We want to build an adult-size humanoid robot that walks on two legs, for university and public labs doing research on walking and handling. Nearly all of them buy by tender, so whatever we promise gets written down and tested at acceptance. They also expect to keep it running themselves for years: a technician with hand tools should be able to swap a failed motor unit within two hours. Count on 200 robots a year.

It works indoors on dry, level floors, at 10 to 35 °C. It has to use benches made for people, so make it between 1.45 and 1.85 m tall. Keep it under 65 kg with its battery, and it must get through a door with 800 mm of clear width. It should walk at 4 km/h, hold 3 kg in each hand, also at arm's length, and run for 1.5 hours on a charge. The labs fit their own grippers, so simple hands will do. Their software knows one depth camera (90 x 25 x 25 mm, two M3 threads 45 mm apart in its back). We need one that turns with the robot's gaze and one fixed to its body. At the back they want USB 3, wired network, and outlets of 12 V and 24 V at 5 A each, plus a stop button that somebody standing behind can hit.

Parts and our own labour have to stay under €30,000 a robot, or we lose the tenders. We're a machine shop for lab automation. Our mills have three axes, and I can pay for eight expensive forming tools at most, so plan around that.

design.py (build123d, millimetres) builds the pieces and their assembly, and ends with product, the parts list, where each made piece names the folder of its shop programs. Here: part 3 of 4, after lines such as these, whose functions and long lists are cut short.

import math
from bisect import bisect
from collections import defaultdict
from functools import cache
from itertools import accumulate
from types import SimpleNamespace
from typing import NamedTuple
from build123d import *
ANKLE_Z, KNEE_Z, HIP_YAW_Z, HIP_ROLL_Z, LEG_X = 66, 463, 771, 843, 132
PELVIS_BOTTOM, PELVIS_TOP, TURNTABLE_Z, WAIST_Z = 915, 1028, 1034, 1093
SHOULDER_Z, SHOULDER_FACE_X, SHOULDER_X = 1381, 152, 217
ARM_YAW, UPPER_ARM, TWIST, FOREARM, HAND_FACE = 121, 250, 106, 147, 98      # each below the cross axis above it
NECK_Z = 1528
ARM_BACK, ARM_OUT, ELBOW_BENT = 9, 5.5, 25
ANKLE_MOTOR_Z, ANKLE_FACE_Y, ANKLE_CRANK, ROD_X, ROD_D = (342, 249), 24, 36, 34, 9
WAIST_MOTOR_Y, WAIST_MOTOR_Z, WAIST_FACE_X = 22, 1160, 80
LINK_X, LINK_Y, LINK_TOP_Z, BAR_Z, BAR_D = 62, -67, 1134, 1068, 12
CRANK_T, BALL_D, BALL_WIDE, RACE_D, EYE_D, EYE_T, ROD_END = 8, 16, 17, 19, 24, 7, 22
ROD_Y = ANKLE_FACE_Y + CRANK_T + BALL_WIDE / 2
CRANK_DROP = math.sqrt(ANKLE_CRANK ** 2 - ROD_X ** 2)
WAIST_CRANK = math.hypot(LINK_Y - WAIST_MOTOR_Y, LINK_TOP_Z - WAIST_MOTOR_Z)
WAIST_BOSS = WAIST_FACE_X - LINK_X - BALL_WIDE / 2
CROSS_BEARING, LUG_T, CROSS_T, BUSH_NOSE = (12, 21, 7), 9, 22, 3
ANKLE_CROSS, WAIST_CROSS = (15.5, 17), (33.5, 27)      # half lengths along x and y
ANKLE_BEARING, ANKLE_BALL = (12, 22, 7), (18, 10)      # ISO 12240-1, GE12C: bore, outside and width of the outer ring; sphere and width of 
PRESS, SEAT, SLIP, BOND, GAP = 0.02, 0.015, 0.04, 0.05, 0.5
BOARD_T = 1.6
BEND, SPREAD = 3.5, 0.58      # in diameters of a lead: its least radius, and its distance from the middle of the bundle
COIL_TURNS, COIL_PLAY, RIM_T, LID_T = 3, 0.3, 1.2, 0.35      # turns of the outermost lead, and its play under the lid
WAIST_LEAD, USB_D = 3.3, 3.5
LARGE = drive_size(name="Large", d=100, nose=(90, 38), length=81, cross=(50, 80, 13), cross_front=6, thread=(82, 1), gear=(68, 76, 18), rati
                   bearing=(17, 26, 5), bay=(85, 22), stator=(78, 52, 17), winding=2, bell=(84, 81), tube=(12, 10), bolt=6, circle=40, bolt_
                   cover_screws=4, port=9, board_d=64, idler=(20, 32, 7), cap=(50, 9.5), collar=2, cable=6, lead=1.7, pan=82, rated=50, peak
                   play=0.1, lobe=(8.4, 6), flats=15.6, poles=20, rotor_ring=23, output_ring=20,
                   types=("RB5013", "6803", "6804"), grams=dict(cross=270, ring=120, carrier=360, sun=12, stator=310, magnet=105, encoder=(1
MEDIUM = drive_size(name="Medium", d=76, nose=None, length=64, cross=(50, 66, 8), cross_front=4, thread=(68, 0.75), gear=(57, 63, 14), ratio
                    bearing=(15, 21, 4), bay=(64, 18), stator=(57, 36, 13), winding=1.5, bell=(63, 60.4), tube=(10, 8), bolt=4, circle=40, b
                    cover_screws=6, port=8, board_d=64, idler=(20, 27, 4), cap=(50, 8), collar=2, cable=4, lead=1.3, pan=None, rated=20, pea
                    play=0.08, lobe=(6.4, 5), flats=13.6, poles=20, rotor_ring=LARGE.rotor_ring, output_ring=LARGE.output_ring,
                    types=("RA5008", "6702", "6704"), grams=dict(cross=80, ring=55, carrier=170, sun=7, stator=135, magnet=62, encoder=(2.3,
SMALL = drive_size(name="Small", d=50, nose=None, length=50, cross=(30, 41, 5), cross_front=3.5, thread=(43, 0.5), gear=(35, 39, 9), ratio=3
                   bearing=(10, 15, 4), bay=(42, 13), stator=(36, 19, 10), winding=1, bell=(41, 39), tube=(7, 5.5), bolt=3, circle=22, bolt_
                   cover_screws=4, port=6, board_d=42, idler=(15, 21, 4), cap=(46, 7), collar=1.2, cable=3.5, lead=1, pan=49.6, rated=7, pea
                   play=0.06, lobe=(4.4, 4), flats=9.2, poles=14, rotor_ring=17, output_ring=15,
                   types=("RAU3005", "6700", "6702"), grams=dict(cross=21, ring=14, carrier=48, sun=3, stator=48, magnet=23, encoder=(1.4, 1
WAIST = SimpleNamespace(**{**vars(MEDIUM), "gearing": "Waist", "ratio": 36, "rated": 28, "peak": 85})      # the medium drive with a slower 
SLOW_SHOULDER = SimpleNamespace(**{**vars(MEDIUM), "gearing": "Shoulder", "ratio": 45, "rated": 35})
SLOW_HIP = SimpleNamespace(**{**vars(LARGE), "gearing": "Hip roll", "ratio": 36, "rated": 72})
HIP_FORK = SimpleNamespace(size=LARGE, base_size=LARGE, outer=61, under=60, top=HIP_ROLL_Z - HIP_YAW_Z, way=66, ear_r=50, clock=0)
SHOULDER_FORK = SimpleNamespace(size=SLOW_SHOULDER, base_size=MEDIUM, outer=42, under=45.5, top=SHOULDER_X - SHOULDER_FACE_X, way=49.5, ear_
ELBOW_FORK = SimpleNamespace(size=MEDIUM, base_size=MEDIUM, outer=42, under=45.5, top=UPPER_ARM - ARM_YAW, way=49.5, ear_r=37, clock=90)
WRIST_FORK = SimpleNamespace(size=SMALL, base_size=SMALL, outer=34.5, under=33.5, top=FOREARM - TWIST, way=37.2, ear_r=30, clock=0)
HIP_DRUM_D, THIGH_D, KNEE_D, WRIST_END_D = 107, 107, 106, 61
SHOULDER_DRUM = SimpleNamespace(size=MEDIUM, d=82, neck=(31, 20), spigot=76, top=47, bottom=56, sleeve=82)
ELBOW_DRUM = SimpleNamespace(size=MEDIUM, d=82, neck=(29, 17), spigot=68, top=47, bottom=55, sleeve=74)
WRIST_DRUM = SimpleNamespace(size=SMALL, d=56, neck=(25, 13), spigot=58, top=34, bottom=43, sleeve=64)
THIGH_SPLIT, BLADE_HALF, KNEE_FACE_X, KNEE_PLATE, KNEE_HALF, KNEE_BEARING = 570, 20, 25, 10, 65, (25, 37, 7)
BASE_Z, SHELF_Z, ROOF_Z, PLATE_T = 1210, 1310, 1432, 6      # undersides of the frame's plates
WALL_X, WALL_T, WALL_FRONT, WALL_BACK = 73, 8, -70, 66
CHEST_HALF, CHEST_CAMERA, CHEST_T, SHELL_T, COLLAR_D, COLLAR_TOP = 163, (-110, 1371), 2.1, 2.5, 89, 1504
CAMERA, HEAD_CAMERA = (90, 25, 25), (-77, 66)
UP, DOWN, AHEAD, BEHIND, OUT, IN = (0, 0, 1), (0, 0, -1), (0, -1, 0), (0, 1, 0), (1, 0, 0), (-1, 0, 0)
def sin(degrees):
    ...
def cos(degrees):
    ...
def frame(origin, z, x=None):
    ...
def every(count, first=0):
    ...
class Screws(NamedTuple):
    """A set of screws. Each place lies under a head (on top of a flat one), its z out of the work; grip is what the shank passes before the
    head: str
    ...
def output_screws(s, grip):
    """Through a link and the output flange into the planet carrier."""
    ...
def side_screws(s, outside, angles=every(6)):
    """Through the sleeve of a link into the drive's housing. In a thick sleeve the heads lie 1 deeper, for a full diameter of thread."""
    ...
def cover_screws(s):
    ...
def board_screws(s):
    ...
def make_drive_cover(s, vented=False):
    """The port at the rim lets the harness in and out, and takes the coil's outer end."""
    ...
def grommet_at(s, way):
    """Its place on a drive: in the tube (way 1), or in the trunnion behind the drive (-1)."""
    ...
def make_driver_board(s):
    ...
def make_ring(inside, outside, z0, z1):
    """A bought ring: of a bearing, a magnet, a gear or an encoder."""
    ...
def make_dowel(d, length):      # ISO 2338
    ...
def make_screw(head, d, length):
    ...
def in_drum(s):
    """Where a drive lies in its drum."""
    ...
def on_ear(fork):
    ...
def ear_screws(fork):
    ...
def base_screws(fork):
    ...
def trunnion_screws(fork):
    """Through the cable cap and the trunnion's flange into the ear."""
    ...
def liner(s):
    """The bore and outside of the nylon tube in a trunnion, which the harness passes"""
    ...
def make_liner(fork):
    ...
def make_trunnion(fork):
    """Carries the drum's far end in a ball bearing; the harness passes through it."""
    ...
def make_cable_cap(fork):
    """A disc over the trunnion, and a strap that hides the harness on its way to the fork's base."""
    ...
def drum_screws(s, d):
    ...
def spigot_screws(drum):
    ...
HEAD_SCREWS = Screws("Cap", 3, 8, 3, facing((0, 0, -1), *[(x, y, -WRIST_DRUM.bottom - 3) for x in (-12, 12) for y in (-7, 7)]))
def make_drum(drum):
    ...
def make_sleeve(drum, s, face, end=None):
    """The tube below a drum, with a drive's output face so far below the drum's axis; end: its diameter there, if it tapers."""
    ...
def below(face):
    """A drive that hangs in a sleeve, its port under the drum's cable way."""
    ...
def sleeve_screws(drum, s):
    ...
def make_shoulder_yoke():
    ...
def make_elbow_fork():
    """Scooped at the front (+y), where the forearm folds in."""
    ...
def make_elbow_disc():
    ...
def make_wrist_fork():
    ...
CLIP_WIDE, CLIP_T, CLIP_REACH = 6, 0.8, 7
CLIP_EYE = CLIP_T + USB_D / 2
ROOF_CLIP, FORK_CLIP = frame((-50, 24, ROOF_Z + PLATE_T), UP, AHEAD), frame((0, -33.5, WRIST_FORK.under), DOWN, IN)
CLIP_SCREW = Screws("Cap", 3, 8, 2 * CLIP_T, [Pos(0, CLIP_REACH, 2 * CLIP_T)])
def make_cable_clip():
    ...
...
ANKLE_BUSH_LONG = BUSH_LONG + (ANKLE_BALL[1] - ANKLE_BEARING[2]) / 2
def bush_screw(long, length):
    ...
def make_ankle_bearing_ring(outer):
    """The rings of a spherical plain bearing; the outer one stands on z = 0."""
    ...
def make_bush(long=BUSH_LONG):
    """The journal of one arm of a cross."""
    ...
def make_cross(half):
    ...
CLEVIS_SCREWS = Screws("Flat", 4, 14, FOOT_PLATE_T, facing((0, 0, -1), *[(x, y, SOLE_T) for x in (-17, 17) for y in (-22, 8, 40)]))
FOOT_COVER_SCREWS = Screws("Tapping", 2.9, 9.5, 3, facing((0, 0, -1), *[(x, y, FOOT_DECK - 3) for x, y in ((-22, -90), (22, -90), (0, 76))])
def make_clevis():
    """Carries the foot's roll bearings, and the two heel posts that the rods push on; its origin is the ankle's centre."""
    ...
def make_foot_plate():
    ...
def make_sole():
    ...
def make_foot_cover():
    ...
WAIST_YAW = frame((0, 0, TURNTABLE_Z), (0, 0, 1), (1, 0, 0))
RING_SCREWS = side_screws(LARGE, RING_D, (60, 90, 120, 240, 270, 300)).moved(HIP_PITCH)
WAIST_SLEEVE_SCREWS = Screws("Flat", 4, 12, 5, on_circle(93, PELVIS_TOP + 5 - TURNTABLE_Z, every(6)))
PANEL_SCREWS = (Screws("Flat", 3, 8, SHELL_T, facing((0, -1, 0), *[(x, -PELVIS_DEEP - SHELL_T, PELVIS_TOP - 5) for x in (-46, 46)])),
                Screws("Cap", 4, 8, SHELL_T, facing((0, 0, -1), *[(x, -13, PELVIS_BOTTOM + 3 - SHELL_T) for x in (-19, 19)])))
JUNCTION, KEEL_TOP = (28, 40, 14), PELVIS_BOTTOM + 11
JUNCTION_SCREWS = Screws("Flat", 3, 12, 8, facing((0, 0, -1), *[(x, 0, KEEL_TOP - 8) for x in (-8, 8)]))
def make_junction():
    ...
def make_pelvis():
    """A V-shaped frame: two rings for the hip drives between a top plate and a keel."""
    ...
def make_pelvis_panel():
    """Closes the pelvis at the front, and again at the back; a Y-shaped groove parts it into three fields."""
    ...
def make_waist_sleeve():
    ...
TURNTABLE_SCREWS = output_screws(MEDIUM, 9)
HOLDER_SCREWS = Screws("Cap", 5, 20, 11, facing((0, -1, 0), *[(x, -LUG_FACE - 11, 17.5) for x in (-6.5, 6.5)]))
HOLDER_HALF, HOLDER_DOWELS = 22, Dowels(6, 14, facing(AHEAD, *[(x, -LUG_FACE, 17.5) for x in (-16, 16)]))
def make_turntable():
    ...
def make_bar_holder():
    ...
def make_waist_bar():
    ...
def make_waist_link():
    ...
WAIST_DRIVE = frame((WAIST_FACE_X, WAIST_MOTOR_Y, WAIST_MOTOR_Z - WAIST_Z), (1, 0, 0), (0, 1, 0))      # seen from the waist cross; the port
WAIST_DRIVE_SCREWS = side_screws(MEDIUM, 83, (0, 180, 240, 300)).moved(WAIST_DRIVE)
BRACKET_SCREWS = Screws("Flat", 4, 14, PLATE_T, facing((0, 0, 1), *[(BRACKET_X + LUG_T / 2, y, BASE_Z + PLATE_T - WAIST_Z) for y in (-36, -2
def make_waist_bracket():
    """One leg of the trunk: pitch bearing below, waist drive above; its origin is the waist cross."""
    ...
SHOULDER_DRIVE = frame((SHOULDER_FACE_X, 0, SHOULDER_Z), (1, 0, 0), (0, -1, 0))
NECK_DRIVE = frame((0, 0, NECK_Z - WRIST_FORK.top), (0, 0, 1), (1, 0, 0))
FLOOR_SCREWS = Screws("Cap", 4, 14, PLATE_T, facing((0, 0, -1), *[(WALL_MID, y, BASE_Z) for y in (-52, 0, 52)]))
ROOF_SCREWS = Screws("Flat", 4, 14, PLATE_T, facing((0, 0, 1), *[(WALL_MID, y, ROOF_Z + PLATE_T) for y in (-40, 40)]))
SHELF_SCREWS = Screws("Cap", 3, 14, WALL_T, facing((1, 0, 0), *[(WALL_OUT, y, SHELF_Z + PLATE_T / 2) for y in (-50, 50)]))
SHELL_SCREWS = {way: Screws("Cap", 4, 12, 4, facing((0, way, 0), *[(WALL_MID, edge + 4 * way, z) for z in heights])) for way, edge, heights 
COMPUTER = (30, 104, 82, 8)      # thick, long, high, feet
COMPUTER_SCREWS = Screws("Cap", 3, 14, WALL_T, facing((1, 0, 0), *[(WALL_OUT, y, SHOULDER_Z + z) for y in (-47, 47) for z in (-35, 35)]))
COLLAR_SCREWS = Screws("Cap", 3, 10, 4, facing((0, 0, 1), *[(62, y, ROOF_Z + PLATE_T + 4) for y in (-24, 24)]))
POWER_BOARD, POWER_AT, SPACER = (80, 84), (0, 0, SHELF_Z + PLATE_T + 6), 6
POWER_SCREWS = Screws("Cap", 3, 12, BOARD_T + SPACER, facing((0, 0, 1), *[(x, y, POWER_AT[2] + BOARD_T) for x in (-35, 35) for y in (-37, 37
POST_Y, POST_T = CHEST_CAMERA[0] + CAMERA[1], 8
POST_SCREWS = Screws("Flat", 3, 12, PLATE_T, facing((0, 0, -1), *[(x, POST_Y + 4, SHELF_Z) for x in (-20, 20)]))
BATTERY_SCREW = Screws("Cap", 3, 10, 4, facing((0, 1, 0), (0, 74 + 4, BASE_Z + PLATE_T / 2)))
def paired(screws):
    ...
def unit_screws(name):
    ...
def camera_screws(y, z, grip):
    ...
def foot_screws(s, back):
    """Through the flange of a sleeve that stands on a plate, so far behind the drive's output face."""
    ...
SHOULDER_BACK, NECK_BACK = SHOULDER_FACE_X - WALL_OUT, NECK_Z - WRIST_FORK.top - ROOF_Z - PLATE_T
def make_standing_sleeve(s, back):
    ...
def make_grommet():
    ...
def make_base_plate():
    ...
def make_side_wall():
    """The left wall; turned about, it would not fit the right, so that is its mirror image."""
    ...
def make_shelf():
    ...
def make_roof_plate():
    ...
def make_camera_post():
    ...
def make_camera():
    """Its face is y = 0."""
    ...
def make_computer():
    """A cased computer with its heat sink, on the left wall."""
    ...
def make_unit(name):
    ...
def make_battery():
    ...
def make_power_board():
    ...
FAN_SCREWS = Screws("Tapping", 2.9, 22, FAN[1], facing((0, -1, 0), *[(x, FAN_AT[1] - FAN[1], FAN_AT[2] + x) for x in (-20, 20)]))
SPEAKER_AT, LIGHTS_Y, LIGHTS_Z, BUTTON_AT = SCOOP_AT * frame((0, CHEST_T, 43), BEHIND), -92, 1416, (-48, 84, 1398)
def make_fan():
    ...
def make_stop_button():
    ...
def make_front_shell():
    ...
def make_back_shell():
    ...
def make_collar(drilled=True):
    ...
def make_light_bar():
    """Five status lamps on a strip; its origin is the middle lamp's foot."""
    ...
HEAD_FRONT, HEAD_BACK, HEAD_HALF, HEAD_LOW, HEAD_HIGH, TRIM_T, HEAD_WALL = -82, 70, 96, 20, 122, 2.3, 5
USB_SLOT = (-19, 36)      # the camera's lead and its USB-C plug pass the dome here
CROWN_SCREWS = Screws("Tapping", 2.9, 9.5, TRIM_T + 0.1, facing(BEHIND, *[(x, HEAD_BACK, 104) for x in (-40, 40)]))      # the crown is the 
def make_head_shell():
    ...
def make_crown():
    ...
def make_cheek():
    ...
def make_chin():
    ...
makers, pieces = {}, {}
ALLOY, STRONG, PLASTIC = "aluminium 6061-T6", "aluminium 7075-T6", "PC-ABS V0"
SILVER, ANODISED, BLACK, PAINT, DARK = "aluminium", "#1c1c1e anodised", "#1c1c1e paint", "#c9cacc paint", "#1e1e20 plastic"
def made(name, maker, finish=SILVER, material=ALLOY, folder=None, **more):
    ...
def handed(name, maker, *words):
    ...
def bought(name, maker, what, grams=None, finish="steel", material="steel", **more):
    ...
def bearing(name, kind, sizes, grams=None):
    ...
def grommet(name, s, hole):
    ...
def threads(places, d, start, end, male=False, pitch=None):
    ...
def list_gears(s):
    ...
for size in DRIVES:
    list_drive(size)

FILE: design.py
for size in (WAIST, SLOW_SHOULDER, SLOW_HIP):
    list_gears(size)
handed("vented cover", lambda: make_drive_cover(MEDIUM, True))
made("Driver board", lambda: make_driver_board(MEDIUM), "green", "FR4")
made("Small driver board", lambda: make_driver_board(SMALL), "green", "FR4")
made("Power board", make_power_board, "green", "FR4")
for label, fork in (("Hip", HIP_FORK), ("Arm", SHOULDER_FORK), ("Wrist", WRIST_FORK)):
    made(f"{label} trunnion", lambda fork=fork: make_trunnion(fork), SILVER, STRONG)
    bought(f"{label} trunnion liner", lambda fork=fork: make_liner(fork), "nylon tube {} x {}, cut to length".format(*liner(fork.size)), 0.5, "white plastic", "PA12")
    grommet(f"{label} trunnion grommet", fork.size, liner(fork.size)[0])
    made(f"{label} cable cap", lambda fork=fork: make_cable_cap(fork), PAINT, "PA12")
made("Neck cable cap", lambda: make_cable_cap(WRIST_FORK), BLACK, "PA12", "wrist_cable_cap")
made("Pelvis", make_pelvis, SILVER, STRONG)
made("Pelvis panel", make_pelvis_panel, PAINT, "PA12")
handed("hip link", make_hip_link, BLACK)
made("Hip yoke", make_hip_yoke, SILVER, STRONG)
made("Hip cap", make_hip_cap)
made("Thigh tube", make_thigh_tube)
handed("thigh cover", make_thigh_cover, PAINT, PLASTIC)
handed("thigh blade", make_thigh_blade, SILVER, STRONG)
made("Knee hub", make_knee_hub, SILVER, STRONG)
handed("knee drum", lambda: make_knee_side(-1))
handed("knee cheek", lambda: make_knee_side(1))
bearing("Knee bearing", "ball bearing 6805-2RS", KNEE_BEARING)
made("Shin", make_shin)
made("Shin strip", make_shin_strip, SILVER, "aluminium 5052-H32")
handed("shin cover", make_shin_cover, PAINT, "PA12")
made("Ankle crank", lambda: make_crank(ANKLE_CRANK), SILVER, STRONG)
made("Long rod", lambda: make_rod(0), "steel", "stainless steel 303")
made("Short rod", lambda: make_rod(1), "steel", "stainless steel 303")
bought("Rod end", lambda: make_race(True), "rod end M6 male, high misalignment, 6 x 24 x 17", 18, threads=threads([Rot(90, 0, 0)], 6, EYE_D / 2 + 1, ROD_START + 11, True))
bought("Rod end ball", make_ball, "rod end M6 male, high misalignment, 6 x 24 x 17", 12)
bought("Link race", make_race, "spherical plain bearing, high misalignment, 6 x 19 x 17", 5)
bought("Link ball", make_ball, "spherical plain bearing, high misalignment, 6 x 19 x 17", 12)
bought("Lock nut", lambda: make_nut(6, 10, 3.2), "ISO4035 M6")
made("Ankle cross", lambda: make_cross(ANKLE_CROSS), SILVER, STRONG)
made("Waist cross", lambda: make_cross(WAIST_CROSS), SILVER, STRONG)
made("Cross bush", make_bush, "steel", "stainless steel 303")
bearing("Cross bearing", "double-row angular contact bearing 3801-2RS", CROSS_BEARING)
made("Ankle bush", lambda: make_bush(ANKLE_BUSH_LONG), "steel", "stainless steel 303")
bought("Ankle bearing outer ring", lambda: make_ankle_bearing_ring(True), "spherical plain bearing GE12C, PTFE lined, 12 x 22 x 10", 8)
bought("Ankle bearing inner ring", lambda: make_ankle_bearing_ring(False), "spherical plain bearing GE12C, PTFE lined, 12 x 22 x 10", 9)
made("Ankle clevis", make_clevis, SILVER, STRONG)
made("Foot plate", make_foot_plate, SILVER, STRONG)
made("Foot cover", make_foot_cover, BLACK, PLASTIC)
made("Sole", make_sole, "black rubber", "rubber NR")
made("Waist sleeve", make_waist_sleeve)
made("Turntable", make_turntable)
made("Bar holder", make_bar_holder)
made("Waist bar", make_waist_bar, "steel", "stainless steel 303")
made("Waist link", make_waist_link, SILVER, STRONG)
made("Waist crank", lambda: make_crank(WAIST_CRANK, WAIST_BOSS), SILVER, STRONG)
handed("waist bracket", make_waist_bracket)
made("Base plate", make_base_plate)
handed("side wall", make_side_wall, "#3a3a3c paint")
made("Shelf", make_shelf)
made("Roof plate", make_roof_plate)
made("Camera post", make_camera_post)
made("Shoulder sleeve", lambda: make_standing_sleeve(MEDIUM, SHOULDER_BACK))
made("Neck sleeve", lambda: make_standing_sleeve(SMALL, NECK_BACK), BLACK)
made("Front shell", make_front_shell, PAINT, PLASTIC)
made("Back shell", make_back_shell, PAINT, PLASTIC)
made("Collar", make_collar, BLACK, PLASTIC)
made("Shoulder yoke", make_shoulder_yoke)
made("Shoulder drum", lambda: make_drum(SHOULDER_DRUM), "#3c3d40 paint")
made("Arm sleeve", lambda: make_sleeve(SHOULDER_DRUM, MEDIUM, ARM_YAW))
handed("elbow fork", make_elbow_fork)
made("Elbow disc", make_elbow_disc, SILVER, "aluminium 5052-H32")
made("Elbow drum", lambda: make_drum(ELBOW_DRUM), BLACK)
made("Forearm sleeve", lambda: make_sleeve(ELBOW_DRUM, SMALL, TWIST))
made("Wrist fork", make_wrist_fork)
made("Wrist drum", lambda: make_drum(WRIST_DRUM))
made("Wrist sleeve", lambda: make_sleeve(WRIST_DRUM, SMALL, HAND_FACE, WRIST_END_D))
made("Hand flange", make_hand_flange, BLACK)
handed("hand", make_hand, BLACK, "PA12")
made("Neck fork", make_neck_fork, ANODISED)
made("Neck drum", lambda: make_drum(WRIST_DRUM), ANODISED, ALLOY, "wrist_drum")
made("Head shell", make_head_shell, BLACK, "PA12")
made("Crown", make_crown, PAINT, "PA12")
handed("head cheek", make_cheek, PAINT, "PA12")
made("Chin", make_chin, PAINT, "PA12")
bought("Depth camera", make_camera, "depth camera RealSense D435i, USB 3, 5 V 2 W", 72, "#0c0c0e plastic", "aluminium", threads=threads(camera_screws(0, 0, 0).places, 3, 0, -4))
for label, what in (("Motion computer", "motion computer, 8 GB, 64 GB, EtherCAT and CAN FD, 12 V 15 W"), ("Perception computer", "perception computer Orin NX, 16 GB, 1 TB, Wi-Fi 6, 12 V 40 W")):
    bought(label, make_computer, what, 260, "#2a2a2c paint", "aluminium", threads=threads(COMPUTER_SCREWS.places, 3, -WALL_T, -WALL_T - 7))
for label, what, grams in (("Inertial unit", "six-axis inertial sensor, cased, 5 V", 25), ("Battery socket", "blind-mate battery socket 60 V 80 A", 30),
                           ("Port module", "port module: USB 3, RJ45, DC converters for 2 x 24 V 5 A and 2 x 12 V 5 A outlets and the computers", 160)):
    bought(label, lambda label=label: make_unit(label), what, grams, DARK, "PC-ABS V0", threads=threads(unit_screws(label).places, 3, -PLATE_T, -PLATE_T - 7))
bought("Battery", make_battery, "lithium-ion battery 14S2P 50.4 V 9.5 Ah with on/off button, protection board, thermistor and 80 A fuse", 2700, "#2a2a2c plastic", "PC-ABS V0")
bought("Junction", make_junction, "harness junction, power and CAN, four keyed sockets, 60 V 40 A, fused 15 A for each leg and 8 A for the waist", 25, DARK, "PC-ABS V0", threads=threads(JUNCTION_SCREWS.places, 3, -8, -14))
bought("Fan", make_fan, "fan 50 x 15, 12 V 2 W", 25, DARK, "PBT-GF30")
bought("Speaker", lambda: make_ring(0, 30, 0, 7), "speaker 30 mm, 4 ohm 3 W", 15, DARK, "ABS")
bought("Light bar", make_light_bar, "status lamp strip, five LEDs, 5 V", 2, "white plastic", "PC")
bought("Stop button", make_stop_button, "stop button, latching, 16 mm, 60 V 1 A", 15, "red plastic", "PC", threads=threads([Pos()], 16, 0, -22, True, 1))
bought("Button nut", lambda: make_nut(16, 19, 3), "panel nut M16x1, 19 across flats, 3 high", 2.5, threads=threads([Pos()], 16, 0, 3, pitch=1))
bought("Grommet", make_grommet, "oval grommet 34 x 23 for a 6 mm plate", 2, "black rubber", "rubber EPDM")

bought("Cable clip", make_cable_clip, f"P-clip for a {USB_D:g} mm cable, {CLIP_WIDE} wide, for M3", 1.2, material="stainless steel 304")
bought("Board spacer", lambda: make_ring(3.2, 6, 0, SPACER), "spacer 3.2 x 6 x 6, nylon", 0.2, "white plastic", "PA6")


# ---------------------------------------------------------------- putting it together

placed, bodies = defaultdict(list), {"pelvis": []}
joins, joints, loops, couples, drives, cables, tools = [], [], [], [], [], [], []
# Screws are of class 12.9 (button and flat heads 10.9) and go in with locking compound, as do the ring nuts; joins has no word for it
STANDARDS = {"Cap": "ISO4762 M", "Flat": "ISO10642 M", "Button": "ISO7380 M", "Tapping": "TAPPING "}


def copies(piece):
    return [place * makers[piece]() for place in placed[piece]]


def listed(vector):
    return [round(v, 4) + 0.0 for v in vector]


class Side:
    """Builds the left side (1) or the middle (0) as given, and the right side (-1) as the left's mirror image."""

    def __init__(self, sign):
        self.sign, self.word = sign or 1, {1: "left ", -1: "right ", 0: ""}[sign]

    def point(self, place, at=(0, 0, 0)):
        p = (place * Pos(*at)).position
        return Vector(self.sign * p.X, p.Y, p.Z)

    def way(self, place, way):
        return listed(self.point(place, way) - self.point(place))

    def own(self, name):
        return (self.word + name).capitalize()

    def copy(self, piece, place, body, even="x"):
        """even: the axis of its own about which the piece is symmetric."""
        placed[piece].append(place if self.sign > 0 else flipped(place) * Rot(0, 0, 180 * (even == "y")))
        bodies.setdefault(body, []).append(f"{piece}-{len(placed[piece])}")
        return bodies[body][-1]

    def step(self, steps, names, place, way, travel=150):
        steps.append({"put": names, "from": self.way(place, way), "travel": travel} if steps else {"put": names})

    def put(self, steps, piece, place, body, way=UP, travel=150, even="x"):
        name = self.copy(piece, place, body, even)
        self.step(steps, [name], place, way, travel)
        return name

    def group(self, steps, name, inner, place, way=UP, travel=200):
        steps.append({"group": self.word + name, "steps": inner})
        steps.append({"put": ["@" + self.word + name], **({"from": self.way(place, way), "travel": travel} if len(steps) > 1 else {})})

    def screw(self, steps, screws, place, body, deep=0):
        size = f"{screws.d:g}x{screws.length:g}"
        piece, by_way = f"{screws.head} screw {'M' * (screws.head != 'Tapping')}{size}", defaultdict(list)
        if piece not in pieces:
            bought(piece, lambda: make_screw(*screws[:3]), STANDARDS[screws.head] + size)
        for p in screws.places:
            by_way[tuple(self.way(place * p, UP))].append(self.copy(piece, place * p, body))
        steps += [{"put": names, "from": list(way), "travel": screws.length + 4 + deep} for way, names in by_way.items()]

    def dowel(self, steps, pins, place, body, into):
        """Pins of m6 in reamed holes, driven into one of the two pieces."""
        piece = f"Dowel {pins.d}x{pins.length}"
        if piece not in pieces:
            bought(piece, lambda: make_dowel(*pins[:2]), f"ISO2338 {pins.d}x{pins.length}")
        names = [self.copy(piece, place * p * Pos(0, 0, -pins.length / 2), body) for p in pins.places]
        self.step(steps, names, place * pins.places[0], UP, pins.length)
        joins.extend([name, into, "press"] for name in names)

    def bearing(self, steps, name, place, outer_body, inner_body, way=UP, travel=40):
        rings = [self.copy(f"{name} outer ring", place, outer_body), self.copy(f"{name} inner ring", place, inner_body)]
        self.step(steps, rings, place, way, travel)
        return rings

    def hinge(self, name, on, moves, place, axis, span=None, kind="hinge", **more):
        joints.append({"name": self.word + name, "type": kind, "on": on, "moves": moves, "at": listed(self.point(place)), "axis": [self.sign * v + 0.0 for v in self.way(place, axis)], **({"range": span} if span else {}), **more})

    def drive(self, steps, name, s, place, case, output, way, span, speed, clock=0, carried=False, axis=UP, vented=False, coil=None, **more):
        """Builds a drive aside and puts it in from way. carried: its housing is on the link that moves. clock turns its output's holes. coil: "tube" or "trunnion", where its coil begins."""
        n, kit, rotor, turned = s.name, [], f"{self.word}{name} rotor", place * Rot(0, 0, clock)
        at = lambda depth: place * Pos(0, 0, -depth)
        housing = self.put(kit, f"{n} housing", place, case)
        front = self.bearing(kit, f"{n} rotor bearing", at(s.motor), case, rotor, DOWN, 70)
        spindle = []
        shaft = self.put(spindle, f"{n} rotor shaft", place, rotor)
        magnet = self.put(spindle, f"{n} rotor", place, rotor, DOWN, 50)
        back = self.bearing(spindle, f"{n} rotor bearing", at(s.shield_back - 1), case, rotor, DOWN)
        self.group(kit, name + " spindle", spindle, place, DOWN, 80)
        wound = []
        shield = self.put(wound, f"{n} end shield", place, case)
        stator = self.put(wound, f"{n} stator", place, case, UP, 40)
        self.group(kit, name + " stator", wound, place, DOWN, 50)
        gears = [self.copy(f"{s.gearing} ring gear", place, case), self.copy(f"{s.gearing} planet carrier", turned, output), self.copy(f"{s.gearing} sun gear", place, rotor)]
        stage = []
        self.step(stage, gears, place, UP)
        cross = self.bearing(stage, f"{n} output bearing", at(s.cross_back), case, output)
        flange = self.put(stage, f"{n} flange", turned, output, UP, 20)
        self.group(kit, name + " output stage", stage, place, UP, 60)
        self.put(kit, f"{n} ring nut", place, case, UP, 20)
        tube = self.put(kit, f"{n} cable tube", place, output, UP, s.length + 5)
        fast = self.put(kit, f"{n} rotor encoder ring", place, rotor, DOWN, 20)
        self.put(kit, "Small driver board" if s is SMALL else "Driver board", at(s.board) * Rot(0, 180, 0), case, UP, 20)
        self.screw(kit, board_screws(s), place, case)
        slow = self.put(kit, f"{n} output encoder ring", place, output, DOWN, 20)
        cover = self.put(kit, self.own("vented cover") if vented else f"{n} drive cover", place, case, DOWN, 20)
        self.screw(kit, cover_screws(s), place, case)
        if coil == "tube":
            joins.append([self.put(kit, f"{n} tube grommet", place * grommet_at(s, 1), output, DOWN, 20), tube, "press"])
        if coil:
            joins.append([self.put(kit, f"{n} coil lid", place, case, DOWN, 20), cover, "glue"])
        self.group(steps, name + " drive", kit, place, way, 130)
        joins.extend([a, b, "glue"] for a, b in ((stator, shield), (magnet, shaft), (fast, shaft), (slow, tube), (tube, flange), (shield, housing), (gears[0], housing), (gears[2], shaft)))
        joins.extend([a, b, "press"] for a, b in ((front[0], housing), (front[1], shaft), (back[0], shield), (back[1], shaft), (cross[1], gears[1]), (flange, cross[1])))
        self.hinge(name, *((output, case) if carried else (case, output)), place, axis, span, **more)
        self.hinge(name + " rotor", case, rotor, place, axis)
        couples.append({"follows": rotor, "drive": self.word + name, "ratio": -s.ratio if carried else s.ratio, "between": [gears[2], gears[1]], "unit": True})
        drives.append({"joint": self.word + name, "by": [stator, magnet], "rated": s.rated, "peak": s.peak, "speed": speed, "brake": False})

    def idler(self, steps, s, place, drum, drum_body, fork_body):
        rings = self.bearing(steps, f"{s.name} idler bearing", place * Pos(-s.half, 0, 0) * Rot(0, 90, 0), drum_body, fork_body, DOWN)
        joins.append([rings[0], drum, "press"])
        return rings[1]

    def close_fork(self, steps, fork, place, body, inner_ring, trunnion, cap):
        self.screw(steps, ear_screws(fork), place, body)
        pin = self.put(steps, trunnion, place * on_ear(fork), body, UP, 40)
        tube = self.put(steps, trunnion + " liner", place * on_ear(fork), body, UP, 25)
        plug = self.put(steps, trunnion + " grommet", place * in_drum(fork.size) * grommet_at(fork.size, -1), body, DOWN, 25)
        joins.extend([[pin, inner_ring, "glue"], [tube, pin, "glue"], [plug, tube, "press"]])
        moves = ((0, 0, fork.size.collar + 0.1), (0, -60, 0)) if fork.size is SMALL else ((0, 0, 20),)      # on the neck it slides down into the collar
        steps.append({"put": [self.copy(cap, place * on_ear(fork), body)], "path": [self.way(place * on_ear(fork), move) for move in moves]})
        self.screw(steps, trunnion_screws(fork), place * on_ear(fork), body)

    def fork_joint(self, steps, name, fork, fork_at, parent, drum, piece, drum_at, child, span, speed, bent, axis, label, cap=None):
        """A drum with its drive, slid into a fork and fastened; it stands bent so far about the fork's x."""
        kit, s = [], fork.size
        body = self.put(kit, piece, drum_at, child, even="y")
        self.drive(kit, name, s, drum_at * in_drum(s), child, parent, UP, span, speed, -bent, True, axis, coil="trunnion")
        self.screw(kit, drum_screws(s, drum.d), drum_at, child)
        inner_ring = self.idler(kit, s, drum_at, body, child, parent)
        self.group(steps, name + " drum", kit, fork_at, DOWN, 120)
        self.close_fork(steps, fork, fork_at, parent, inner_ring, label + " trunnion", (cap or label) + " cable cap")

    def sleeve_joint(self, steps, name, drum, piece, s, face, drum_at, parent, child, span, speed, clock=0, coil="tube"):
        kit = []
        self.put(kit, piece, drum_at, parent, even="y")
        self.drive(kit, name, s, drum_at * below(face), parent, child, UP, span, speed, clock, coil=coil)
        self.screw(kit, sleeve_screws(drum, s), drum_at * below(face), parent)
        self.group(steps, name + " sleeve", kit, drum_at, DOWN, 40)
        self.screw(steps, spigot_screws(drum), drum_at, parent)

    def cross_bearings(self, steps, half, arms, place, lug, lug_body, cross_body):
        name, sizes = ("Ankle bearing", ANKLE_BEARING) if half is ANKLE_CROSS else ("Cross bearing", CROSS_BEARING)
        rings = [self.bearing(steps, name, place * cross_arms(half)[k] * Pos(0, 0, BUSH_LONG - sizes[2]), lug_body, cross_body, UP, 12) for k in arms]
        joins.extend([outer, lug, "press"] for outer, _ in rings)
        return [inner for _, inner in rings]

    def cross_bushes(self, steps, half, arms, place, rings, block, body):
        bush, screw = ("Ankle bush", bush_screw(ANKLE_BUSH_LONG, 25)) if half is ANKLE_CROSS else ("Cross bush", bush_screw(BUSH_LONG, 22))
        for k, inner in zip(arms, rings):
            journal = self.put(steps, bush, place * cross_arms(half)[k], body, UP, 16)
            joins.extend([[journal, inner, "glue"], [journal, block, "glue"]])
            self.screw(steps, screw, place * cross_arms(half)[k], body)

    def ball_link(self, name, crank, link, far_body, top, bottom):
        self.hinge(name, crank, link, top, UP, {"tilt": [-33, 33], "lean": [-33, 33], "turn": [-120, 120]}, "ball")
        loops.append({"between": [link, far_body], "type": "ball", "at": listed(self.point(bottom)), "axis": self.way(bottom, UP)})


def ball_screw(length=25):
    return Screws("Button", 6, length, BALL_WIDE, [Pos(0, 0, BALL_WIDE / 2)])


def build_shin(side):
    """Shin, ankle and foot."""
    shin, cross, foot = (side.word + n for n in ("shin", "ankle cross", "foot"))
    floor, ankle, steps, kit = Pos(LEG_X, 0, 0), Pos(LEG_X, 0, ANKLE_Z), [], []
    frame_ = side.put(steps, "Shin", ankle, shin)
    for way in (1, -1):
        side.dowel(steps, lug_dowels(way), Pos(LEG_X, 0, KNEE_Z), shin, frame_)
    pitch_rings = side.cross_bearings(steps, ANKLE_CROSS, (0, 1), ankle, frame_, shin, cross)
    droop = math.degrees(math.asin(CRANK_DROP / ANKLE_CRANK))
    levers = (("upper", 180 - droop, 1, [-52, 36]), ("lower", droop, -1, [-36, 52]))
    for k, (level, clock, _, span) in enumerate(levers):
        crank, place = f"{side.word}{level} crank", ankle * ankle_drive(k)
        side.drive(steps, f"{level} ankle", MEDIUM, place, shin, crank, UP, span, 540, -clock, vented=True)
        side.screw(steps, ankle_drive_screws(k), ankle, shin)
        side.put(steps, "Ankle crank", place * Rot(0, 0, -clock), crank, UP, 20)
        side.screw(steps, crank_screws(), place * Rot(0, 0, -clock), crank)
    side.put(steps, side.own("shin cover"), ankle, shin, AHEAD, 20)
    side.screw(steps, SHIN_COVER_SCREWS, ankle, shin)
    side.put(steps, "Shin strip", ankle * STRIP_AT, shin, UP, 10)
    side.screw(steps, STRIP_SCREWS, ankle * STRIP_AT, shin)
    plate = side.put(kit, "Foot plate", floor, foot)
    clevis = side.put(kit, "Ankle clevis", ankle, foot)
    side.screw(kit, CLEVIS_SCREWS, floor, foot)
    roll_rings = side.cross_bearings(kit, ANKLE_CROSS, (2, 3), ankle, clevis, foot, cross)
    side.put(kit, "Foot cover", floor, foot)
    side.screw(kit, FOOT_COVER_SCREWS, floor, foot)
    joins.append([side.put(kit, "Sole", floor, foot, DOWN, 20), plate, "glue"])
    block = side.put(kit, "Ankle cross", ankle, cross, UP, 40)
    side.cross_bushes(kit, ANKLE_CROSS, (2, 3), ankle, roll_rings, block, cross)
    side.group(steps, "foot", kit, ankle, DOWN, 60)
    side.cross_bushes(steps, ANKLE_CROSS, (0, 1), ankle, pitch_rings, block, cross)
    side.hinge("ankle pitch", shin, cross, ankle, OUT, [-25, 50])
    side.hinge("ankle roll", cross, foot, ankle, AHEAD, [-25, 25])
    for k, (level, _, way, _) in enumerate(levers):
        rod, crank, kit, low = f"{side.word}{level} rod", f"{side.word}{level} crank", [], ankle * Pos(way * ROD_X, ROD_Y, 0)
        top, bottom = low * frame((0, 0, rod_length(k)), BEHIND, IN), low * frame((0, 0, 0), (way, 0, 0), (0, -way, 0))
        side.put(kit, ("Long rod", "Short rod")[k], low * Pos(0, 0, ROD_START), rod)
        for eye, holder in ((top, crank), (bottom, foot)):
            end = []
            side.step(end, [side.copy("Rod end", eye, rod), side.copy("Rod end ball", eye, holder)], eye, UP)
            side.put(end, "Lock nut", eye * Pos(0, -ROD_END, 0) * Rot(90, 0, 0), rod, UP, 20)
            side.group(kit, f"{level} rod end on the {holder}", end, eye, BEHIND, 20)
        side.group(steps, level + " rod", kit, ankle, BEHIND, 60)
        side.screw(steps, ball_screw(), top, crank)
        side.screw(steps, ball_screw(), bottom, foot)
        side.ball_link(level + " rod", crank, rod, foot, top, bottom)
    return steps


def build_leg(side, order):
    hip, yoke, thigh, shin = (side.word + n for n in ("hip link", "hip yoke", "thigh", "shin"))
    centre, top, knee = Pos(LEG_X, 0, HIP_ROLL_Z), Pos(LEG_X, 0, HIP_YAW_Z), Pos(LEG_X, 0, KNEE_Z)
    fork_at, kit, steps = centre * HIP_ROLL, [], []
    link = side.put(kit, side.own("hip link"), centre, hip)
    side.drive(kit, "hip roll", SLOW_HIP, fork_at * in_drum(LARGE), hip, yoke, UP, [-20, 90], 375, coil="trunnion")      # far inward the other leg has to step aside
    side.screw(kit, drum_screws(LARGE, HIP_DRUM_D), fork_at, hip)
    inner_ring = side.idler(kit, LARGE, fork_at, link, hip, yoke)
    side.group(order, "hip", kit, HIP_PITCH, UP, 60)
    side.screw(order, HIP_SCREWS, centre, hip, 60)

    side.put(steps, side.own("thigh blade"), knee, thigh)
    side.put(steps, "Thigh tube", top, thigh, UP, 30)
    side.screw(steps, BLADE_SCREWS, top, thigh)
    side.drive(steps, "hip yaw", LARGE, top, thigh, yoke, UP, [-90, 90], 540, carried=True, coil="tube")
    side.screw(steps, side_screws(LARGE, THIGH_D), top, thigh)
    side.put(steps, side.own("thigh cover"), top, thigh, (sin(THIGH_COVER_TURN), -cos(THIGH_COVER_TURN), 0), 90)
    side.screw(steps, THIGH_COVER_SCREWS, top, thigh)
    side.put(steps, "Hip yoke", fork_at, yoke, DOWN, 30, "y")
    side.screw(steps, base_screws(HIP_FORK), fork_at, yoke)
    kit = []
    side.put(kit, side.own("knee drum"), knee * knee_side(-1), shin)
    side.drive(kit, "knee", LARGE, knee * KNEE_CASE, shin, thigh, UP, [0, 140], 540, KNEE_PORT, True, coil="tube")
    side.screw(kit, KNEE_SIDE_SCREWS, knee, shin)
    side.group(steps, "knee", kit, knee, IN, 80)
    hub = side.put(steps, "Knee hub", knee * KNEE_DRIVE * Pos(0, 0, KNEE_PLATE), thigh, UP, 30)
    side.screw(steps, KNEE_SCREWS, knee * KNEE_DRIVE, thigh)
    side.group(steps, "shin", build_shin(side), knee, OUT, 110)
    side.screw(steps, lug_screws(-1), knee, shin)
    kit = []
    cheek = side.put(kit, side.own("knee cheek"), knee * knee_side(1), shin)
    rings = side.bearing(kit, "Knee bearing", knee * knee_side(1) * Pos(0, 0, KNEE_SEAT), shin, thigh, DOWN)
    joins.extend([[rings[0], cheek, "press"], [rings[1], hub, "glue"]])
    side.group(steps, "knee cheek", kit, knee, OUT, 50)
    side.screw(steps, lug_screws(1), knee, shin)
    side.group(order, "leg", steps, centre, DOWN, 130)
    side.close_fork(order, HIP_FORK, fork_at, yoke, inner_ring, "Hip trunnion", "Hip cable cap")
    side.put(order, "Hip cap", fork_at * HIP_CAP_AT, yoke, UP, 20)
    side.screw(order, HIP_CAP_SCREWS, fork_at * HIP_CAP_AT, yoke)


# The left arm's frames. Each fork and drum has its own axes: the output ear toward +x
SHOULDER = Pos(SHOULDER_X, 0, SHOULDER_Z) * Rot(ARM_BACK, 0, 0)
YOKE_AT = SHOULDER * frame((0, 0, 0), IN, BEHIND)
ARM = SHOULDER * Rot(0, -ARM_OUT, 0)
ARM_AT = ARM * Rot(0, 0, 90)
ELBOW_FORK_AT = ARM * Pos(0, 0, -UPPER_ARM) * Rot(0, 0, 180)
ELBOW_AT = ELBOW_FORK_AT * Rot(ELBOW_BENT, 0, 0)
WRIST_AT = ELBOW_AT * Pos(0, 0, -FOREARM) * Rot(0, 0, 180)
HAND_AT = WRIST_AT * Pos(0, 0, -HAND_FACE)
NECK_AT = Pos(0, 0, NECK_Z) * Rot(180, 0, 0)


def build_arm(side, order):
    yoke, arm, elbow, forearm, wrist_fork, wrist, hand = (side.word + n for n in ("shoulder yoke", "upper arm", "elbow fork", "forearm", "wrist fork", "wrist", "hand"))
    side.put(order, "Shoulder yoke", YOKE_AT, yoke, DOWN, 40, "y")
    side.screw(order, base_screws(SHOULDER_FORK), YOKE_AT, yoke)
    side.fork_joint(order, "shoulder roll", SHOULDER_FORK, YOKE_AT, yoke, SHOULDER_DRUM, "Shoulder drum", ARM_AT, arm, [-10 - ARM_OUT, 150 - ARM_OUT], 300, 90 - ARM_OUT, DOWN, "Arm")
    side.sleeve_joint(order, "arm yaw", SHOULDER_DRUM, "Arm sleeve", MEDIUM, ARM_YAW, ARM_AT, arm, elbow, [-120, 120], 540)
    fork = side.put(order, side.own("elbow fork"), ELBOW_FORK_AT, elbow, DOWN, 30)
    side.screw(order, base_screws(ELBOW_FORK), ELBOW_FORK_AT, elbow)
    side.fork_joint(order, "elbow", ELBOW_FORK, ELBOW_FORK_AT, elbow, ELBOW_DRUM, "Elbow drum", ELBOW_AT, forearm, [-ELBOW_BENT, 130 - ELBOW_BENT], 540, ELBOW_BENT, UP, "Arm")
    joins.append([side.put(order, "Elbow disc", ELBOW_FORK_AT * frame((ELBOW_FORK.outer, 0, 0), OUT), elbow, UP, 10), fork, "glue"])      # on tape, to come off for the screws under it
    side.sleeve_joint(order, "forearm twist", ELBOW_DRUM, "Forearm sleeve", SMALL, TWIST, ELBOW_AT, forearm, wrist_fork, [-120, 120], 720)
    side.put(order, "Wrist fork", WRIST_AT, wrist_fork, DOWN, 30, "y")
    side.screw(order, base_screws(WRIST_FORK), WRIST_AT, wrist_fork)
    side.fork_joint(order, "wrist pitch", WRIST_FORK, WRIST_AT, wrist_fork, WRIST_DRUM, "Wrist drum", WRIST_AT, wrist, [-60, 60], 720, 0, DOWN, "Wrist")
    side.sleeve_joint(order, "hand twist", WRIST_DRUM, "Wrist sleeve", SMALL, HAND_FACE, WRIST_AT, wrist, hand, [-120, 120], 720, 90, coil=None)
    side.put(order, "Hand flange", HAND_AT * Rot(0, 180, 0), hand, UP, 30)
    side.screw(order, output_screws(SMALL, 4), HAND_AT * Rot(0, 180, 0), hand)
    palm = side.put(order, side.own("hand"), HAND_AT, hand, DOWN, 30)
    side.screw(order, HAND_SCREWS, HAND_AT * Rot(0, 180, 0), hand)
    tools.append({"on": palm, "at": listed(side.point(HAND_AT, (-10, 0, -70))), "payload_kg": 3})


def build_waist(middle, sides, order):
    origin, cross_at, kit = Pos(), Pos(0, 0, WAIST_Z), []
    middle.put(order, "Pelvis", origin, "pelvis")
    middle.put(order, "Junction", origin, "pelvis", UP, 130)
    middle.screw(order, JUNCTION_SCREWS, origin, "pelvis")
    middle.put(kit, "Waist sleeve", WAIST_YAW, "pelvis")
    middle.drive(kit, "waist yaw", WAIST, WAIST_YAW, "pelvis", "turntable", UP, [-90, 90], 360)
    middle.screw(kit, side_screws(MEDIUM, 82 - SLIP), WAIST_YAW, "pelvis")
    middle.group(order, "waist sleeve", kit, origin, UP, 80)
    middle.screw(order, WAIST_SLEEVE_SCREWS, WAIST_YAW, "pelvis")
    for side in sides:
        side.drive(order, "hip pitch", LARGE, HIP_PITCH, "pelvis", side.word + "hip link", UP, [-150, 40], 540, coil="tube", after={side.word + "shoulder pitch": 50})      # the hand is in the way of a high kick
        side.screw(order, RING_SCREWS, origin, "pelvis")
    for turn in (Rot(0, 0, 0), Rot(0, 0, 180)):
        middle.put(order, "Pelvis panel", turn, "pelvis", AHEAD, 70)
        for screws in PANEL_SCREWS:
            middle.screw(order, screws, turn, "pelvis")
    table = middle.put(order, "Turntable", WAIST_YAW, "turntable", UP, 30)
    middle.screw(order, TURNTABLE_SCREWS, WAIST_YAW, "turntable")
    rings = middle.cross_bearings(order, WAIST_CROSS, (2, 3), cross_at, table, "turntable", "waist cross")
    block = middle.put(order, "Waist cross", cross_at, "waist cross", UP, 50)
    middle.cross_bushes(order, WAIST_CROSS, (2, 3), cross_at, rings, block, "waist cross")
    middle.dowel(order, HOLDER_DOWELS, WAIST_YAW, "turntable", table)
    holder = middle.put(order, "Bar holder", WAIST_YAW, "turntable", AHEAD, 40)
    middle.screw(order, HOLDER_SCREWS, WAIST_YAW, "turntable")
    joins.append([middle.put(order, "Waist bar", frame((0, LINK_Y, BAR_Z), OUT), "turntable", UP, 100), holder, "glue"])
    middle.hinge("waist roll", "turntable", "waist cross", cross_at, AHEAD, [-25, 25])
    middle.hinge("waist pitch", "waist cross", "trunk", cross_at, OUT, [-30, 30])
    clock = math.degrees(math.atan2(WAIST_MOTOR_Y - LINK_Y, LINK_TOP_Z - WAIST_MOTOR_Z))
    for side in sides:
        crank, link, kit, place = side.word + "waist crank", side.word + "waist link", [], cross_at * WAIST_DRIVE
        bracket = side.put(kit, side.own("waist bracket"), cross_at, "trunk")
        rings = side.cross_bearings(kit, WAIST_CROSS, (0,), cross_at, bracket, "trunk", "waist cross")
        side.drive(kit, "waist", WAIST, place, "trunk", crank, UP, [-23, 21.5], 360, clock, vented=True)
        side.screw(kit, WAIST_DRIVE_SCREWS, cross_at, "trunk")
        side.put(kit, "Waist crank", place * Rot(0, 0, clock), crank, UP, 30)
        side.screw(kit, crank_screws(), place * Rot(0, 0, clock), crank)
        side.group(order, "waist bracket", kit, origin, OUT, 90)
        side.cross_bushes(order, WAIST_CROSS, (0,), cross_at, rings, block, "waist cross")
        bottom, top, kit = frame((LINK_X, LINK_Y, BAR_Z), OUT, BEHIND), frame((LINK_X, LINK_Y, LINK_TOP_Z), IN, AHEAD), []
        plate = side.put(kit, "Waist link", bottom, link)
        for eye, body in ((top, crank), (bottom, "turntable")):
            race = side.copy("Link race", eye, link)
            side.step(kit, [race, side.copy("Link ball", eye, body)], eye, UP, 20)
            joins.append([race, plate, "press"])
        side.group(order, "waist link", kit, origin, AHEAD, 40)
        side.screw(order, ball_screw(), top, crank)
        side.screw(order, ball_screw(), bottom, "turntable")
        side.ball_link("waist link", crank, link, "turntable", top, bottom)

def build_trunk(middle, sides, order):
    origin, kit, trunk = Pos(), [], "trunk"
    plate = middle.put(kit, "Base plate", origin, trunk)
    joins.append([middle.put(kit, "Grommet", origin, trunk, DOWN, 15), plate, "glue"])
    for name in ("Inertial unit", "Battery socket"):
        middle.put(kit, name, origin, trunk, UP, 30)
        middle.screw(kit, unit_screws(name), origin, trunk)
    for side in sides:
        side.put(kit, side.own("side wall"), origin, trunk, UP, 30)
        side.screw(kit, FLOOR_SCREWS, origin, trunk)
    middle.group(order, "trunk frame", kit, origin, UP, 40)
    middle.screw(order, paired(BRACKET_SCREWS), Pos(0, 0, WAIST_Z), trunk)
    kit = []
    middle.put(kit, "Shelf", origin, trunk)
    middle.step(kit, [middle.copy("Board spacer", p * Pos(0, 0, -POWER_SCREWS.grip), trunk) for p in POWER_SCREWS.places], origin, UP, 20)
    middle.put(kit, "Power board", Pos(*POWER_AT), trunk, UP, 20)
    middle.screw(kit, POWER_SCREWS, origin, trunk)
    middle.put(kit, "Port module", origin, trunk, UP, 30)
    middle.screw(kit, unit_screws("Port module"), origin, trunk)
    middle.put(kit, "Camera post", origin, trunk, UP, 30)
    middle.screw(kit, POST_SCREWS, origin, trunk)
    middle.put(kit, "Depth camera", Pos(0, *CHEST_CAMERA), trunk, AHEAD, 30)
    middle.screw(kit, camera_screws(*CHEST_CAMERA, POST_T - 1), origin, trunk)
    middle.group(order, "shelf", kit, origin, UP, 150)
    middle.screw(order, paired(SHELF_SCREWS), origin, trunk)
    for side, computer in zip(sides, ("Motion computer", "Perception computer")):
        side.put(order, computer, origin, trunk, UP, 110, "y")
        side.screw(order, COMPUTER_SCREWS, origin, trunk)
        kit = []
        side.put(kit, "Shoulder sleeve", SHOULDER_DRIVE, trunk)
        side.drive(kit, "shoulder pitch", SLOW_SHOULDER, SHOULDER_DRIVE, trunk, side.word + "shoulder yoke", UP, [-160 - ARM_BACK, 160 - ARM_BACK], 300, 90 + ARM_BACK, coil="tube")
        side.screw(kit, side_screws(MEDIUM, MEDIUM.d + 6), SHOULDER_DRIVE, trunk)
        side.group(order, "shoulder sleeve", kit, SHOULDER_DRIVE, UP, 30)
        side.screw(order, foot_screws(MEDIUM, SHOULDER_BACK), SHOULDER_DRIVE, trunk)
    middle.put(order, "Roof plate", origin, trunk, UP, 70)
    middle.screw(order, paired(ROOF_SCREWS), origin, trunk)
    kit = []
    middle.put(kit, "Neck sleeve", NECK_DRIVE, trunk)
    middle.drive(kit, "neck yaw", SMALL, NECK_DRIVE, trunk, "neck fork", UP, [-70, 70], 360, 90, coil="tube")
    middle.screw(kit, side_screws(SMALL, SMALL.d + 6, every(3)), NECK_DRIVE, trunk)
    middle.group(order, "neck sleeve", kit, origin, UP, 30)
    middle.screw(order, foot_screws(SMALL, NECK_BACK), NECK_DRIVE, trunk)
    middle.put(order, "Cable clip", ROOF_CLIP, trunk, UP, 20)
    middle.screw(order, CLIP_SCREW, ROOF_CLIP, trunk)
    kit = []
    shell = middle.put(kit, "Front shell", origin, trunk)
    joins.append([middle.put(kit, "Speaker", SPEAKER_AT, trunk, UP, 20), shell, "glue"])
    middle.group(order, "front shell", kit, origin, AHEAD, 150)
    middle.screw(order, paired(SHELL_SCREWS[-1]), origin, trunk)
    kit = []
    middle.put(kit, "Back shell", origin, trunk)
    middle.put(kit, "Fan", origin, trunk, AHEAD, 30)
    middle.screw(kit, FAN_SCREWS, origin, trunk)
    middle.put(kit, "Stop button", frame(BUTTON_AT, BEHIND), trunk, UP, 40)
    middle.put(kit, "Button nut", frame(BUTTON_AT, BEHIND) * Pos(0, 0, -SHELL_T - 3), trunk, DOWN, 25)
    middle.group(order, "back shell", kit, origin, BEHIND, 150)
    middle.screw(order, paired(SHELL_SCREWS[1]), origin, trunk)
    kit = []
    collar = middle.put(kit, "Collar", origin, trunk)
    joins.append([middle.put(kit, "Light bar", Pos(0, LIGHTS_Y, LIGHTS_Z), trunk, BEHIND, 15), collar, "glue"])
    middle.group(order, "collar", kit, origin, UP, 120)
    middle.screw(order, paired(COLLAR_SCREWS), origin, trunk)
    middle.put(order, "Battery", origin, trunk, BEHIND, 170)
    middle.screw(order, BATTERY_SCREW, origin, trunk)


def build_head(middle, sides, order):
    centre, kit = Pos(0, 0, NECK_Z), []
    middle.put(order, "Neck fork", NECK_AT, "neck fork", DOWN, 40)
    middle.screw(order, base_screws(WRIST_FORK), NECK_AT, "neck fork")
    middle.put(order, "Cable clip", NECK_AT * FORK_CLIP, "neck fork", UP, 20)
    middle.screw(order, CLIP_SCREW, NECK_AT * FORK_CLIP, "neck fork")
    middle.fork_joint(order, "neck pitch", WRIST_FORK, NECK_AT, "neck fork", WRIST_DRUM, "Neck drum", NECK_AT, "head", [-30, 30], 360, 0, UP, "Wrist", "Neck")
    shell = middle.put(kit, "Head shell", centre, "head")
    middle.put(kit, "Depth camera", centre * Pos(0, *HEAD_CAMERA), "head", UP, 70)
    middle.screw(kit, camera_screws(*HEAD_CAMERA, HEAD_WALL), centre, "head")
    middle.group(order, "head", kit, centre, UP, 60)
    middle.screw(order, HEAD_SCREWS, NECK_AT, "head")
    middle.put(order, "Crown", centre, "head", UP, 40)
    middle.screw(order, CROWN_SCREWS, centre, "head")
    trims = [middle.put(order, "Chin", centre, "head", AHEAD, 50), *(side.put(order, side.own("head cheek"), centre, "head", OUT, 40) for side in sides)]
    joins.extend([name, shell, "glue"] for name in trims)


def build():
    middle, sides, order = Side(0), (Side(1), Side(-1)), []
    build_waist(middle, sides, order)
    build_trunk(middle, sides, order)
    build_head(middle, sides, order)
    for side in sides:
        build_arm(side, order)
        build_leg(side, order)
    return order


# ---------------------------------------------------------------- the harness

def run(body, place, *points):
    """Spots of a cable on one body, from (point, direction) as seen from a place."""
    plane = Plane(place)
    return [(body, plane.from_local_coords(Vector(at)), (plane.from_local_coords(Vector(way)) - plane.origin).normalized()) for at, way in points]


def corners(body, place, *points):
    """Corners of a way on one body, seen from a place."""
    return [(body, Plane(place).from_local_coords(Vector(at))) for at in points]


def backward(spots):
    return [(body, at, -way) for body, at, way in spots[::-1]]


def arc(body, start, way, inward, radius, angle):
    steps = math.ceil(round(angle) / 45)
    return [(body, start + way * (radius * sin(a)) + inward * (radius * (1 - cos(a))), way * cos(a) + inward * sin(a)) for a in (angle * k / steps for k in range(steps + 1))]


def rounded(path, radius):
    """Spots along a way that runs straight from corner to corner, with a bend at each."""
    ways = [(b - a).normalized() for (_, a), (_, b) in zip(path, path[1:])]
    spots = [(*path[0], ways[0])]
    for (body, at), before, after in zip(path[1:], ways, ways[1:]):
        turn = before.get_angle(after)
        spots += arc(body, at - before * (radius * sin(turn / 2) / cos(turn / 2)), before, (after - before * cos(turn)).normalized(), radius, turn) if turn > 3 else [(body, at, after)]
    return [*spots, (*path[-1], ways[-1])]


def coiled(case, output, place, s, way=1):
    """The three leads of a drive's coil. They fan out from the grommet in its tube (way 1) or trunnion (-1), wind outward between each other, and dip through the port to the board."""
    d, r, off, level, floor, dip = s.lead, BEND * s.lead, SPREAD * s.lead, -s.coil, -s.board - BOARD_T - 1.2, 35
    inner, outer, hook = math.hypot(r - off, r) + r, s.pan / 2 - RIM_T - d / 2 - COIL_PLAY, math.degrees(math.atan2(r, off - r))
    growth, last = (outer - inner) / COIL_TURNS / 360, 120      # outward a degree; where the turns end, ahead of the port
    leads, plug = [], outer - 240 * growth - (floor - level) * cos(dip) / sin(dip)
    for k in range(3):
        sweep = 360 * COIL_TURNS - 120 * k
        first = place * Rot(0, 0, last + sweep + hook)
        (_, start, axial), (_, flat, onward), (_, _, inward) = run(output, first, ((off, 0, level + way * r), (0, 0, -way)), ((off, -r, level), AHEAD), ((0, 0, 0), IN))
        lead = arc(output, start, axial, onward, r, 90) + arc(output, flat, onward, inward, r, 90)[1:]
        for a in range(30, sweep, 30):
            radius = inner + growth * a
            lead += run(output if 2 * a < sweep else case, first * Rot(0, 0, -hook - a), ((radius, 0, level), (math.degrees(growth), -radius, 0)))
        radius, x = inner + growth * sweep, -(2 + 1.1 * k) * d
        (_, end, onward), = run(case, Rot(0, 0, math.degrees(math.acos((x - 1.4 * r) / radius))), ((radius, 0, level), AHEAD))
        brink = end + onward * ((x - end.X) / onward.X)
        leads.append(lead + rounded(corners(case, place, end, brink, (x, plug, floor)), r))
    return leads


def lay(side, d, spots):
    mirrored = lambda v: listed((side.sign * v.X, v.Y, v.Z))
    cables.append({"d": d, "finish": "black rubber", "through": [[body, mirrored(at), mirrored(way)] for body, at, way in spots]})


def harness(side, d, path, start=None, end=None):
    """Three leads side by side along a way, which may start and end in a coil."""
    clamp = lambda coil: [(coil[0][0][0], sum((lead[0][1] for lead in coil), Vector()) / 3)] if coil else []
    nearest = lambda coil, spot: min(coil, key=lambda lead: (lead[0][1] - spot[1]).length)[1:] if coil else []
    line = rounded(clamp(start) + path + clamp(end), (BEND + SPREAD) * d)
    across = [(start[0][0][1] - line[0][1] if start else line[0][2].cross(Vector(1, 1, 1))).normalized()]
    for (_, _, before), (_, _, after) in zip(line, line[1:]):
        across.append(across[-1] - (before + after) * (across[-1].dot(after) / (1 + before.dot(after))))
    twist = (across[-1].get_signed_angle(end[0][0][1] - line[-1][1], line[-1][2]) + 60) % 120 - 60 if end else 0
    lengths = [0, *accumulate((b[1] - a[1]).length for a, b in zip(line, line[1:]))]
    for first in every(3):
        angles = [first + twist * length / lengths[-1] for length in lengths]
        lead = [(body, at + (u * cos(a) + way.cross(u) * sin(a)) * (SPREAD * d), way) for (body, at, way), u, a in zip(line, across, angles)]
        lay(side, d, backward(nearest(start, lead[0])) + lead + nearest(end, lead[-1]))


def plugged(body, place, s, out=2):
    """Where the harness comes from behind to a drive's board."""
    return corners(body, place, (0, s.socket + out, -s.board - BOARD_T - 2))


def sill(s):
    """The level at which the harness crosses the edge of a drive's port, under the coil."""
    return -s.back - 1.6 - s.bundle / 2 - COIL_PLAY


def out_of_port(body, place, s, reach):
    """From a drive's board outward through its port, to a corner so far from the axis."""
    edge, low = s.dome / 2 - 1, -s.board - BOARD_T - 2
    return corners(body, place, (0, s.socket - 4, low), (0, edge - BEND * s.lead, sill(s)), (0, reach, sill(s)))


def over_fork(body, place, fork):
    """From the middle of a fork's base, along its ear under the cap, and in through the trunnion."""
    s, edge = fork.size, fork.size.cap[0] / 2
    strap, disc = (-fork.outer - high + s.bundle / 2 + GAP for high in (s.cable + 0.6, s.cap[1] - 1.6))
    return corners(body, place, (0, 0, fork.way), (strap, 0, fork.way + s.lead / 2), (strap, 0, edge + 1.5), (disc, 0, edge - 3.5), (disc, 0, 0))


def in_trunk(*points):
    return run("trunk", Pos(), *points)


def through_trunk(*points):
    return corners("trunk", Pos(), *points)


BOARD_TOP = POWER_AT[2] + BOARD_T + 8      # where the plugs of the power board take their cables
DUCT_Y, JUNCTION_TOP = -57, KEEL_TOP + JUNCTION[2]


def wire_leg(side):
    hip, yoke, thigh, shin = (side.word + n for n in ("hip link", "hip yoke", "thigh", "shin"))
    centre, top, knee, ankle = (Pos(LEG_X, 0, z) for z in (HIP_ROLL_Z, HIP_YAW_Z, KNEE_Z, ANKLE_Z))
    s, roll, upper, lower = LARGE, centre * HIP_ROLL * in_drum(LARGE), ankle * ankle_drive(0), ankle * ankle_drive(1)
    beside = s.d / 2 - s.bundle / 2 - COIL_PLAY
    harness(side, s.lead, out_of_port("pelvis", HIP_PITCH, s, beside) + corners("pelvis", Pos(), (26, 44, 962), (9, 14, 954), (9, 14, JUNCTION_TOP)))
    harness(side, s.lead, corners(hip, HIP_PITCH, (0, 0, HIP_WAY), (0, 34, HIP_WAY)) + out_of_port(hip, roll, s, HIP_DRUM_D / 2 + 8)[::-1], coiled("pelvis", hip, HIP_PITCH, s))
    harness(side, s.lead, over_fork(yoke, centre * HIP_ROLL, HIP_FORK), coiled(thigh, yoke, top, s), coiled(hip, yoke, roll, s, -1))
    groove = KNEE_FACE_X + KNEE_PLATE - 2.5
    harness(side, s.lead, corners(thigh, knee, (groove, 0, 0), (groove, 0, 62), (0, 0, 76)) + corners(thigh, top, (0, 0, THIGH_FLOOR + 8 - THIGH_LONG), (0, beside, -s.length - 20))
            + out_of_port(thigh, top, s, beside)[::-1], coiled(shin, thigh, knee * KNEE_CASE, s))
    duct = -MEDIUM.length - 1.4
    into = lambda place, x: corners(shin, place, (x, 42.2, duct), (x, 31, duct), (x, 24, -MEDIUM.board - BOARD_T - 2))
    harness(side, s.lead, out_of_port(shin, knee * KNEE_CASE, s, 66) + corners(shin, upper, (-52, 48, duct - 3), (-38, 41, duct)) + into(upper, -2.5))
    harness(side, s.lead, into(upper, 2.5)[::-1] + into(lower, -2.5))


def wire_arm(side):
    yoke, arm, elbow, forearm, wrist_fork, wrist = (side.word + n for n in ("shoulder yoke", "upper arm", "elbow fork", "forearm", "wrist fork", "wrist"))
    m, s, yaw, twist = MEDIUM, SMALL, ARM_AT * below(ARM_YAW), ELBOW_AT * below(TWIST)
    roll, bend, pitch = ARM_AT * in_drum(m), ELBOW_AT * in_drum(m), WRIST_AT * in_drum(s)
    under, between = SHOULDER_Z - COMPUTER[2] / 2 - 2.5, WALL_X - COMPUTER[3] / 2
    harness(side, m.lead, through_trunk((32, 0, BOARD_TOP), (32, 0, under), (between, 0, under), (between, 0, SHOULDER_Z - m.socket - 4)) + plugged("trunk", SHOULDER_DRIVE, m, 4))
    harness(side, m.lead, over_fork(yoke, YOKE_AT, SHOULDER_FORK), coiled("trunk", yoke, SHOULDER_DRIVE, m), coiled(arm, yoke, roll, m, -1))
    harness(side, m.lead, out_of_port(arm, roll, m, SHOULDER_DRUM.d / 2) + plugged(arm, yaw, m, 3))
    harness(side, m.lead, over_fork(elbow, ELBOW_FORK_AT, ELBOW_FORK), coiled(arm, elbow, yaw, m), coiled(forearm, elbow, bend, m, -1))
    harness(side, s.lead, out_of_port(forearm, bend, m, ELBOW_DRUM.top + 2.5) + out_of_port(forearm, twist, s, s.dome / 2 + 1)[::-1])
    harness(side, s.lead, over_fork(wrist_fork, WRIST_AT, WRIST_FORK), coiled(forearm, wrist_fork, twist, s), coiled(wrist, wrist_fork, pitch, s, -1))
    harness(side, s.lead, out_of_port(wrist, pitch, s, WRIST_DRUM.bottom) + plugged(wrist, WRIST_AT * below(HAND_FACE), s))


def wire_head_camera(middle):
    """Between its two clips the lead winds loosely round the neck sleeve, inside the collar; behind the neck it slides through the dome to a slack loop in the head."""
    r, (x, y), centre = 4 * USB_D, USB_SLOT, Pos(0, 0, NECK_Z)
    low, high = ((place * Pos(0, 0, CLIP_EYE)).position for place in (ROOF_CLIP, NECK_AT * FORK_CLIP))
    back, port = COMPUTER[1] / 2, low.Z - 2 * r - 2
    rise = rounded(through_trunk((low.X, back, port), (low.X, back + r + 2, port), (low.X, back + r + 2, low.Z), low), r)
    loop, foot, pitch = 36, ROOF_Z + PLATE_T + 13, 26
    turns = run("trunk", Pos(), ((low.X + 1, 0, low.Z + 1), (0.12, -1, 0.1))) + run("trunk", Rot(0, 0, 225), ((43, 0, foot - 3), (-0.25, 1, 0.15)))
    for a in range(0, 406, 45):
        turns += run("trunk" if a < 200 else "neck fork", Rot(0, 0, 300 + a), ((loop, 0, foot + pitch * a / 360), (0, loop, pitch / math.tau)))
    turns += run("neck fork", Rot(0, 0, 30), ((40.5, 0, high.Z - 8), (0.05, 1, 0.5))) + run("neck fork", Rot(0, 0, 55), ((39, 0, high.Z), (-0.3, 1, 0.15)))
    camera = (-37, HEAD_CAMERA[0] + CAMERA[1], HEAD_CAMERA[1])
    arch = corners("neck fork", Pos(), high, (x, high.Y, high.Z)) + corners("head", centre, (x, y, WRIST_DRUM.bottom), (x, y, 102), (camera[0], -5, 102), (camera[0], -5, camera[2]), camera)
    lay(middle, USB_D, rise + turns + rounded(arch, r))
